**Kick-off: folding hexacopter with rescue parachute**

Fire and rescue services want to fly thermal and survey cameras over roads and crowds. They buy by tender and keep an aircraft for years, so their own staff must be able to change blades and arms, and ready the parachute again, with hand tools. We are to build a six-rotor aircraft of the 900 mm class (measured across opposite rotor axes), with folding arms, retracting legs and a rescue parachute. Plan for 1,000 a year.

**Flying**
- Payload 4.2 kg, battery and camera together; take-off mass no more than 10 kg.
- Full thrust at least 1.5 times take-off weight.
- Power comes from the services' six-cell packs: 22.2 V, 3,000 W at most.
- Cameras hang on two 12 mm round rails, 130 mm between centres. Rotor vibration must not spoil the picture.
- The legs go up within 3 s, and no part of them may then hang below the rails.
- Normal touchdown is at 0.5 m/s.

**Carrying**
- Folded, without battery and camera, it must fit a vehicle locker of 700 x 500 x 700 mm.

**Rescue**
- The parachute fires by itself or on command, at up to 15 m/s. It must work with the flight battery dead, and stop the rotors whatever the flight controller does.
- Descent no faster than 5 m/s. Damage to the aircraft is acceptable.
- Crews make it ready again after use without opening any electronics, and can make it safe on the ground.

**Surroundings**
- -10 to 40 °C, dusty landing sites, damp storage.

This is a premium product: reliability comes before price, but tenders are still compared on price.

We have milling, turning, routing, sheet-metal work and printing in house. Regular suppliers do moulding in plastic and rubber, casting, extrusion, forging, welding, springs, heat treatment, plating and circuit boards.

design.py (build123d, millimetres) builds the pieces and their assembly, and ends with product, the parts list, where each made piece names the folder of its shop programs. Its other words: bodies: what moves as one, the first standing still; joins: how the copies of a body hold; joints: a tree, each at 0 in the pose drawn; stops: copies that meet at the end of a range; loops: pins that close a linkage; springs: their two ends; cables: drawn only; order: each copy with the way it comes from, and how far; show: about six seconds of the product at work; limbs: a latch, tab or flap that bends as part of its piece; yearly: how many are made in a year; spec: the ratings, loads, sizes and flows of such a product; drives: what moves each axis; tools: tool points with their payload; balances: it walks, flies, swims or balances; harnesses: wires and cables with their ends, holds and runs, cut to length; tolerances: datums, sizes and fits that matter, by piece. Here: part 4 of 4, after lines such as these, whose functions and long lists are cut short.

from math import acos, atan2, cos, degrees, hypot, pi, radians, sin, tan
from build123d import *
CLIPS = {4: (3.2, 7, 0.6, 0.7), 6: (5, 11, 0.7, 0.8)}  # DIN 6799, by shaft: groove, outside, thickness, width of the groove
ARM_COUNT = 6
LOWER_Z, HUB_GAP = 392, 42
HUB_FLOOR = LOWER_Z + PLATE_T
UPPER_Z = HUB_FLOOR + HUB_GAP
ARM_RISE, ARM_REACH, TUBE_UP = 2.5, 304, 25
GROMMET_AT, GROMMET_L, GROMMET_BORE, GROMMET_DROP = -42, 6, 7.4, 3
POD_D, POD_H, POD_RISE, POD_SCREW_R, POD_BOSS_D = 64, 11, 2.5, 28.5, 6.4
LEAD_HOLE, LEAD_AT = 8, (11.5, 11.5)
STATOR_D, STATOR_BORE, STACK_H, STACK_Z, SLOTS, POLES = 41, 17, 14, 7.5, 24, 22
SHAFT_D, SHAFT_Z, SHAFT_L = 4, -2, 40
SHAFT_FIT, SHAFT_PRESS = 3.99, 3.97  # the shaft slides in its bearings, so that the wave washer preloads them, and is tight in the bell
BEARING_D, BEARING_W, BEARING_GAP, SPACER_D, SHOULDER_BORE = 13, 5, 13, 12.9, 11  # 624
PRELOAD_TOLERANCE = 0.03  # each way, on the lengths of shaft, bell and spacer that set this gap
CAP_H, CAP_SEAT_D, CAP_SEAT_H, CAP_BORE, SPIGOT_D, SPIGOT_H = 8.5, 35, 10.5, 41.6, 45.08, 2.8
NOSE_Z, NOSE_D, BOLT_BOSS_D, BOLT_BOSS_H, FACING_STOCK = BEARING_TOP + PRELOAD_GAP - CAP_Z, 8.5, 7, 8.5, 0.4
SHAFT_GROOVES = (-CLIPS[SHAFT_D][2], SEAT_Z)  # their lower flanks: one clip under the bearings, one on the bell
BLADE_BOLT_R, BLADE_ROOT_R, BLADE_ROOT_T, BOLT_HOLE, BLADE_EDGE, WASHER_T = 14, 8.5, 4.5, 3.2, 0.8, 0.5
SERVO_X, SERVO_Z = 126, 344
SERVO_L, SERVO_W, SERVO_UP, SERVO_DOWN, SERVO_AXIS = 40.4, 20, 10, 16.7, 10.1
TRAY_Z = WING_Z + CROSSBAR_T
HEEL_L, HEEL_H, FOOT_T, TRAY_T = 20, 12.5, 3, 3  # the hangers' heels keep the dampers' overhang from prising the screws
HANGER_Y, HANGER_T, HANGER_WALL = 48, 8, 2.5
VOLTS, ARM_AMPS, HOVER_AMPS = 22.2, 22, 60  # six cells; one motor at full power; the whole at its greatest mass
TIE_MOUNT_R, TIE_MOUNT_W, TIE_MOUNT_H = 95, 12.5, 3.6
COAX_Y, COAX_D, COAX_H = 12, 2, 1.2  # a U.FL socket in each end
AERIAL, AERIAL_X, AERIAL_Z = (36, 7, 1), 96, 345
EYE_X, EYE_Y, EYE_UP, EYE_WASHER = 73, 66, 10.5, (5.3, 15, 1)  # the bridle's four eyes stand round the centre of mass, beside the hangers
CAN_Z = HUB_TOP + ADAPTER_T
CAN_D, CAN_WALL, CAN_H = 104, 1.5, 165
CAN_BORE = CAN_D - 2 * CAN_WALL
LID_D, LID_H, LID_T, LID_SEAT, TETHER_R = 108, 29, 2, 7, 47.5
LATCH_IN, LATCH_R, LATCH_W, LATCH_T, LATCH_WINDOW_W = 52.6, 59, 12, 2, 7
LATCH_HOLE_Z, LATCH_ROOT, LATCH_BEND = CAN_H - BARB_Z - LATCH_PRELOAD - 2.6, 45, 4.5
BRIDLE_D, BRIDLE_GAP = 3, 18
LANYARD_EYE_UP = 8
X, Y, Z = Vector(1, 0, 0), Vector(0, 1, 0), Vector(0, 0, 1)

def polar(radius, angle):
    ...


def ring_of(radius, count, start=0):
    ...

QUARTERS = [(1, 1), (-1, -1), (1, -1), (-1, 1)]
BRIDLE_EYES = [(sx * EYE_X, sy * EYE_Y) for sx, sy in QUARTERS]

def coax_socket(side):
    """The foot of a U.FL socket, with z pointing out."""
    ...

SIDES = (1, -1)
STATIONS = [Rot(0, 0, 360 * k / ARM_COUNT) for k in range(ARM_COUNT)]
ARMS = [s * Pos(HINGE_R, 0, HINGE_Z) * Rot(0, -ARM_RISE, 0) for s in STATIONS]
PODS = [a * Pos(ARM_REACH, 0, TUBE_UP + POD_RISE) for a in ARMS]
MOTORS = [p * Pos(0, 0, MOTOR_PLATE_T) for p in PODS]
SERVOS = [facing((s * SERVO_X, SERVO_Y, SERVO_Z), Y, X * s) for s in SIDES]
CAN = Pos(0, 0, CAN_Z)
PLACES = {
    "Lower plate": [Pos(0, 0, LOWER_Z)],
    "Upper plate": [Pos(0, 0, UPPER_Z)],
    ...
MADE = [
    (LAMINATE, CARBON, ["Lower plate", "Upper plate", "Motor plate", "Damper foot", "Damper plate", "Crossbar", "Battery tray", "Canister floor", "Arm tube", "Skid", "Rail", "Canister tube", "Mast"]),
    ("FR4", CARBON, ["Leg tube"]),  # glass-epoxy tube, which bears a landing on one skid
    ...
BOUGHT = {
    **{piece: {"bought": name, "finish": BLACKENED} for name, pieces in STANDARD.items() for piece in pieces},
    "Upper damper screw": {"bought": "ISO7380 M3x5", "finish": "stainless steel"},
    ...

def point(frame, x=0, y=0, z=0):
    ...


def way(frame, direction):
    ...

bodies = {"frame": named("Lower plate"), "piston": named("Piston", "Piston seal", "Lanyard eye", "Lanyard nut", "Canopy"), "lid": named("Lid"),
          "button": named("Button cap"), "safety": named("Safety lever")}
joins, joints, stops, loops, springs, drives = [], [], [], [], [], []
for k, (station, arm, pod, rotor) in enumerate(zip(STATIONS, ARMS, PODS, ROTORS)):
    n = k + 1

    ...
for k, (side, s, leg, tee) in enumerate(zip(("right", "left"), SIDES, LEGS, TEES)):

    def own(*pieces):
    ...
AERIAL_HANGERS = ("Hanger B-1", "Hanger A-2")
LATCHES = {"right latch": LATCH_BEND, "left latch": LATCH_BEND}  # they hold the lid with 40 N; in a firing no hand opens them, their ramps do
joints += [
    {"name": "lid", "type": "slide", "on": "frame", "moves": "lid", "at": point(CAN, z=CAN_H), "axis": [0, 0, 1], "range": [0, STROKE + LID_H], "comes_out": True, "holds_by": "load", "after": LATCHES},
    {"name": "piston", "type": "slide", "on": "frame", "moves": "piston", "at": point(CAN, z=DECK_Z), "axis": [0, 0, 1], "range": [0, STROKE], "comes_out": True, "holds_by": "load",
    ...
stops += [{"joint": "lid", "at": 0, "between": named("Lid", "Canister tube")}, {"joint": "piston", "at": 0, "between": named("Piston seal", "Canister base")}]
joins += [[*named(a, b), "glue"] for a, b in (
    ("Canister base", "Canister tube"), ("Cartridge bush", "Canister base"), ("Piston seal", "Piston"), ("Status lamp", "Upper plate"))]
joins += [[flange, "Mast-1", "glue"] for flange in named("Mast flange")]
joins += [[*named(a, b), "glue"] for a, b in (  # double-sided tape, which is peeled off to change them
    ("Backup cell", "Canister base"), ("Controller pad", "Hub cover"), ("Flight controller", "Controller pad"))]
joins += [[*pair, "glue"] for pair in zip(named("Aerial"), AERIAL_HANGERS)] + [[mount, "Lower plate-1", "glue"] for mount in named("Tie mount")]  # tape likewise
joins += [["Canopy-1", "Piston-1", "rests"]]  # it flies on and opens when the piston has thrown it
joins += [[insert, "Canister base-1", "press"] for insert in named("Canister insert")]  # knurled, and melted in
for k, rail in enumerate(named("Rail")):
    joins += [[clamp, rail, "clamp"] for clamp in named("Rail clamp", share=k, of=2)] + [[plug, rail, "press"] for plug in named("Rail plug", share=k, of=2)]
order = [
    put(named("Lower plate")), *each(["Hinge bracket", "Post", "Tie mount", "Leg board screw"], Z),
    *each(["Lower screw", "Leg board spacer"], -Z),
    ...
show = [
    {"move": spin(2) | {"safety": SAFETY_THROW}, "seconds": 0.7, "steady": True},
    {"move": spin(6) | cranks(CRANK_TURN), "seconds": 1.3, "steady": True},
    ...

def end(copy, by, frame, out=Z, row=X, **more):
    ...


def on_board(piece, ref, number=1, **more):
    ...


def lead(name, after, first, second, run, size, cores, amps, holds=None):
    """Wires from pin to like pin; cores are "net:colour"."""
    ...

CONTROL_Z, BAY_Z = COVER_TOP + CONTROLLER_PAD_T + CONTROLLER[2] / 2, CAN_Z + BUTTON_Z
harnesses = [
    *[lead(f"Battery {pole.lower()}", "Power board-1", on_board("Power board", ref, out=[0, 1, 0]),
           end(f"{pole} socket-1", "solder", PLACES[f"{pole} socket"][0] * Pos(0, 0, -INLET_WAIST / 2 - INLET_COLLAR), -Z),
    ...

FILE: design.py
for k, (station, arm, pod) in enumerate(zip(STATIONS, ARMS, PODS)):
    n, mounted = k + 1, f"Hinge nut-{k + 1}"
    slack = [point(arm * Pos(235 - 16 * step, 0, TUBE_UP), 0, *polar(7, 90 * step - 90)) for step in range(13)]  # what folding takes lies coiled in the tube
    harnesses += [
        {"name": f"Phases {n}", "after": f"Heat sink screw-{2 * n}",  # long enough to be soldered with the motor lying beside its pod
         "runs": [["motor", 70, point(pod, 4, 6, -5), point(pod, 1, -6, -5), point(pod, 11, -13, -4.5), point(pod, 22, -9, -5), "bridge"]],
         "ends": {"motor": end(f"Stator-{n}", "lead", MOTORS[k] * Pos(*LEAD_AT, STACK_Z - 2.5), -Z,
                               pins={str(pin): point(MOTORS[k] * Pos(*LEAD_AT, STACK_Z - 2.5), *place) for pin, place in enumerate(ring_of(1.8, 3), 1)}),
                  "bridge": on_board("Speed controller", "J2", n, out=way(pod, Vector(1, 0, 0.3).normalized()))},
         "wires": [[phase, f"motor.{pin}", f"bridge.{pin}", "AWG16 silicone black", 18.5] for pin, phase in enumerate("UVW", 1)]},
        {"name": f"Arm {n}", "after": f"Heat sink screw-{2 * n}",
         "ends": {"pod": on_board("Speed controller", "J1", n, out=way(pod, Vector(-1, 0, 0.4).normalized())),
                  "power": on_board("Power board", f"J{n}", after=mounted, keyed="the outlet in line with its arm"),
                  "signal": on_board("Power board", f"J{n + ARM_COUNT}", after=mounted, keyed="the socket beside its outlet")},
         "holds": {"relief": {"by": f"Arm grommet-{n}", "at": point(pod, GROMMET_AT, 0, -POD_RISE - GROMMET_DROP), "along": way(pod, -X)},
                   "fork": {"tie": f"Tie mount-{n}", "at": point(station, TIE_MOUNT_R, 0, HUB_FLOOR + TIE_MOUNT_H + 3.9), "along": way(station, -X)}},
         "runs": [["pod", 35, "relief"], {"via": ["relief", 374, *slack, point(arm, 0, 0, TUBE_UP - 5), "fork"], "cover": "braid"},
                  ["fork", 31, "power"], {"via": ["fork", 56, "signal"], "cover": "twisted"}],
         "wires": [["VBAT", "pod.1", "power.2", "AWG14 silicone red", ARM_AMPS], ["GND", "pod.2", "power.1", "AWG14 silicone black", ARM_AMPS],
                   ["GND", "pod.3", "signal.1", "AWG28 silicone brown", 0.01], [f"PWM>PWM{n}", "pod.4", "signal.2", "AWG28 silicone orange", 0.01]]}]
for n, (s, servo) in enumerate(zip(SIDES, SERVOS), 1):
    harnesses += [lead(f"Servo {n}", f"Servo screw-{4 * n}", on_board("Leg board", f"J{n + 1}", keyed="the header on its own side"),
                       end(f"Servo case-{n}", "lead", servo * Pos(SERVO_AXIS, 0, 5 - SERVO_DOWN), X, Z),
                       {"via": ["a", 26, "tape", 105, "case", 34, [s * (SERVO_X + 18), -41, SERVO_Z + 6], "b"], "cover": "braid"}, "AWG24", f"RETURN:brown +6V:red SERVO{'RL'[n - 1]}:orange", 1.2,
                       {"tape": {"by": "tape", "on": "Lower plate-1", "at": [s * 32, -40, LOWER_Z - 1.9], "along": [s, 0, 0]},
                        "case": {"by": "tape", "on": f"Servo case-{n}", "at": [s * SERVO_X, -40, SERVO_Z + SERVO_W / 2 + 1.9], "along": [s, 0, 0]}})]
for n, (s, aerial, tail) in enumerate(zip(SIDES, PLACES["Aerial"], (26, 38)), 1):
    harnesses += [{"name": f"Aerial {n}", "after": "Flight controller-1", "runs": [["a", tail, "tape", 90, [s * 60, 52, LOWER_Z + 1], [s * 42, 24, CONTROL_Z], "b"]],
                   "ends": {"a": end(f"Aerial-{n}", "lead", aerial * Pos(AERIAL[0] / 2, 0, AERIAL[2] - 0.3), X, Y),
                            "b": end("Flight controller-1", "U.FL", PLACES["Flight controller"][0] * coax_socket(s) * Pos(0, 0, COAX_H), row=Y, exit=[0, 1, 0], keyed="the socket on its own side")},
                   "holds": {"tape": {"by": "tape", "on": AERIAL_HANGERS[n - 1], "at": [s * 76, HANGER_Y + HANGER_T + 0.8, LOWER_Z - 16], "along": [-0.6 * s, 0, 0.8]}},
                   "cables": [{"kind": "coax", "d": 1.13, "from": "a", "to": "b"}]}]

BRIDLE_Z = CAN_Z + CAN_H - (LID_SEAT + LID_T) / 2
cords = []
for (sx, sy), (x, y) in zip(QUARTERS, BRIDLE_EYES):  # the bridle's four legs, of one length, so that the aircraft hangs level; their slack is packed with the canopy
    lane, beside = sx * BRIDLE_D * (1.1 - 0.55 * sy), CAN_D / 2 + BRIDLE_D
    down_the_back = [["piston", [lane, CAN_BORE / 2 - 3, BRIDLE_Z], [0, 1, 0]], ["frame", [lane, beside, BRIDLE_Z - 10], [0, 0, -1]], ["frame", [lane, beside, BRIDLE_Z - LID_H], [0, 0, -1]]]
    round_the_foot = [(62, 30, 2.5), (52, 9, 3)] if sy > 0 else [(50, 26, 2), (25, 2, 0), (0, 2, 0), (-16, 2, 0)]  # azimuth, height, fall
    cords += [{"d": BRIDLE_D, "finish": "red fabric", "through": [
        *down_the_back,
        *[["frame", point(CAN, sx * polar(beside, a)[0], polar(beside, a)[1], z), way(CAN, Vector(sx * sin(radians(a)), -cos(radians(a)), -fall).normalized())] for a, z, fall in round_the_foot],
        ["frame", [0.85 * x, 0.6 * y, CAN_Z + 2], [0.7 * sx, 0.7 * sy, 0]], ["frame", [0.95 * x, 0.76 * y, UPPER_Z - 6], [0, 0.3 * sy, -0.9]],
        ["frame", [x, y, HUB_FLOOR + EYE_UP + 3], [0.7 * sx, 0.7 * sy, -0.2]]]}]
cords += [{"d": 1.2, "finish": "black fabric", "through": [  # the piston's lanyard: it keeps it on the bridle, and draws it out for repacking
    ["piston", point(PLACES["Lanyard eye"][0], z=LANYARD_EYE_UP + 3), [0.7, 0, 0.7]], ["piston", [0, CAN_BORE / 2 - 6, BRIDLE_Z], [0, 1, 0]]]}]
cords += [{"d": 1.2, "finish": "black fabric", "through": [  # the lid's tether; the rest of its length is packed with the canopy
    ["lid", point(CAN, 0, -TETHER_R, CAN_H - LID_T / 2), [0, 0, -1]], ["piston", point(CAN, 0, -TETHER_R, CAN_H - 2 * LID_T), [0, 0, -1]]]}]

SHAFT_FLANK_R, SPACER_FACE_R = (CLIPS[SHAFT_D][0] + SHAFT_D) / 4, (SHOULDER_BORE + SPACER_D) / 4  # where their lengths are gauged

product = {
    "name": "Folding hexacopter with rescue parachute",
    "yearly": 1000,
    "pieces": {piece: {"folder": piece.lower().replace(" ", "_"), "material": material, "finish": finish} for material, finish, pieces in MADE for piece in pieces} | BOUGHT,
    "bodies": bodies,
    "joins": joins,
    "joints": joints,
    "stops": stops,
    "loops": loops,
    "limbs": [{"name": name, "of": "Lid-1", "box": [[min(s * LATCH_ROOT, s * (LATCH_R + 1)), -LATCH_W / 2 - 1, -LID_H - 1], [max(s * LATCH_ROOT, s * (LATCH_R + 1)), LATCH_W / 2 + 1, 1]],
               "at": point(CAN, s * LATCH_ROOT, 0, CAN_H - LID_T / 2), "axis": [0, -s, 0], "range": [0, LATCH_BEND]} for name, s in zip(LATCHES, SIDES)],
    "springs": springs,
    "cables": cords,
    "harnesses": harnesses,
    "drives": drives,
    "tools": [{"on": "Battery tray-1", "at": [0, 0, TRAY_Z + TRAY_T], "payload_kg": 4.2}],
    "balances": True,  # it flies; on the ground it stands on its skids without power
    "tolerances": {
        "Motor shaft": {"datums": [[SHAFT_FLANK_R, 0, SHAFT_GROOVES[0] - SHAFT_Z]],
                        "features": [{"at": [SHAFT_FIT / 2, 0, SHAFT_L / 2], "size": "h5"}, {"at": [SHAFT_FLANK_R, 0, SHAFT_GROOVES[1] - SHAFT_Z], "place": PRELOAD_TOLERANCE}]},
        "Bell cap": {"datums": [[0, BLADE_BOLT_R, CAP_SEAT_H]], "features": [{"at": [0, 0, CAP_H], "size": "H7"}, {"at": [0, (NOSE_D + SHAFT_D) / 4, NOSE_Z], "place": PRELOAD_TOLERANCE}]},
        "Bearing spacer": {"datums": [[SPACER_FACE_R, 0, 0]], "features": [{"at": [SPACER_FACE_R, 0, BEARING_GAP], "place": PRELOAD_TOLERANCE}]},
        "Motor base": {"features": [{"at": [0, 0, BEARING_W], "size": "JS7"}]}},  # N7 on the bearing's size
    "order": order,
    "show": show,
    "spec": {"grams": 4150,  # 3.3 kg of airframe, 650 g of parachute, and an estimated 200 g of adapter and flight electronics
             "volts": VOLTS, "watts": 3000,
             "loads": [{"on": "Motor plate-1", "newtons": 25, "way": [0, 0, 1]}, {"on": "Battery tray-1", "newtons": 41, "way": [0, 0, -1]},
                       {"on": "Bridle eye-1", "newtons": 325, "way": [0, 0, 1]}]},  # a quarter of the canopy's opening shock at 15 m/s
}
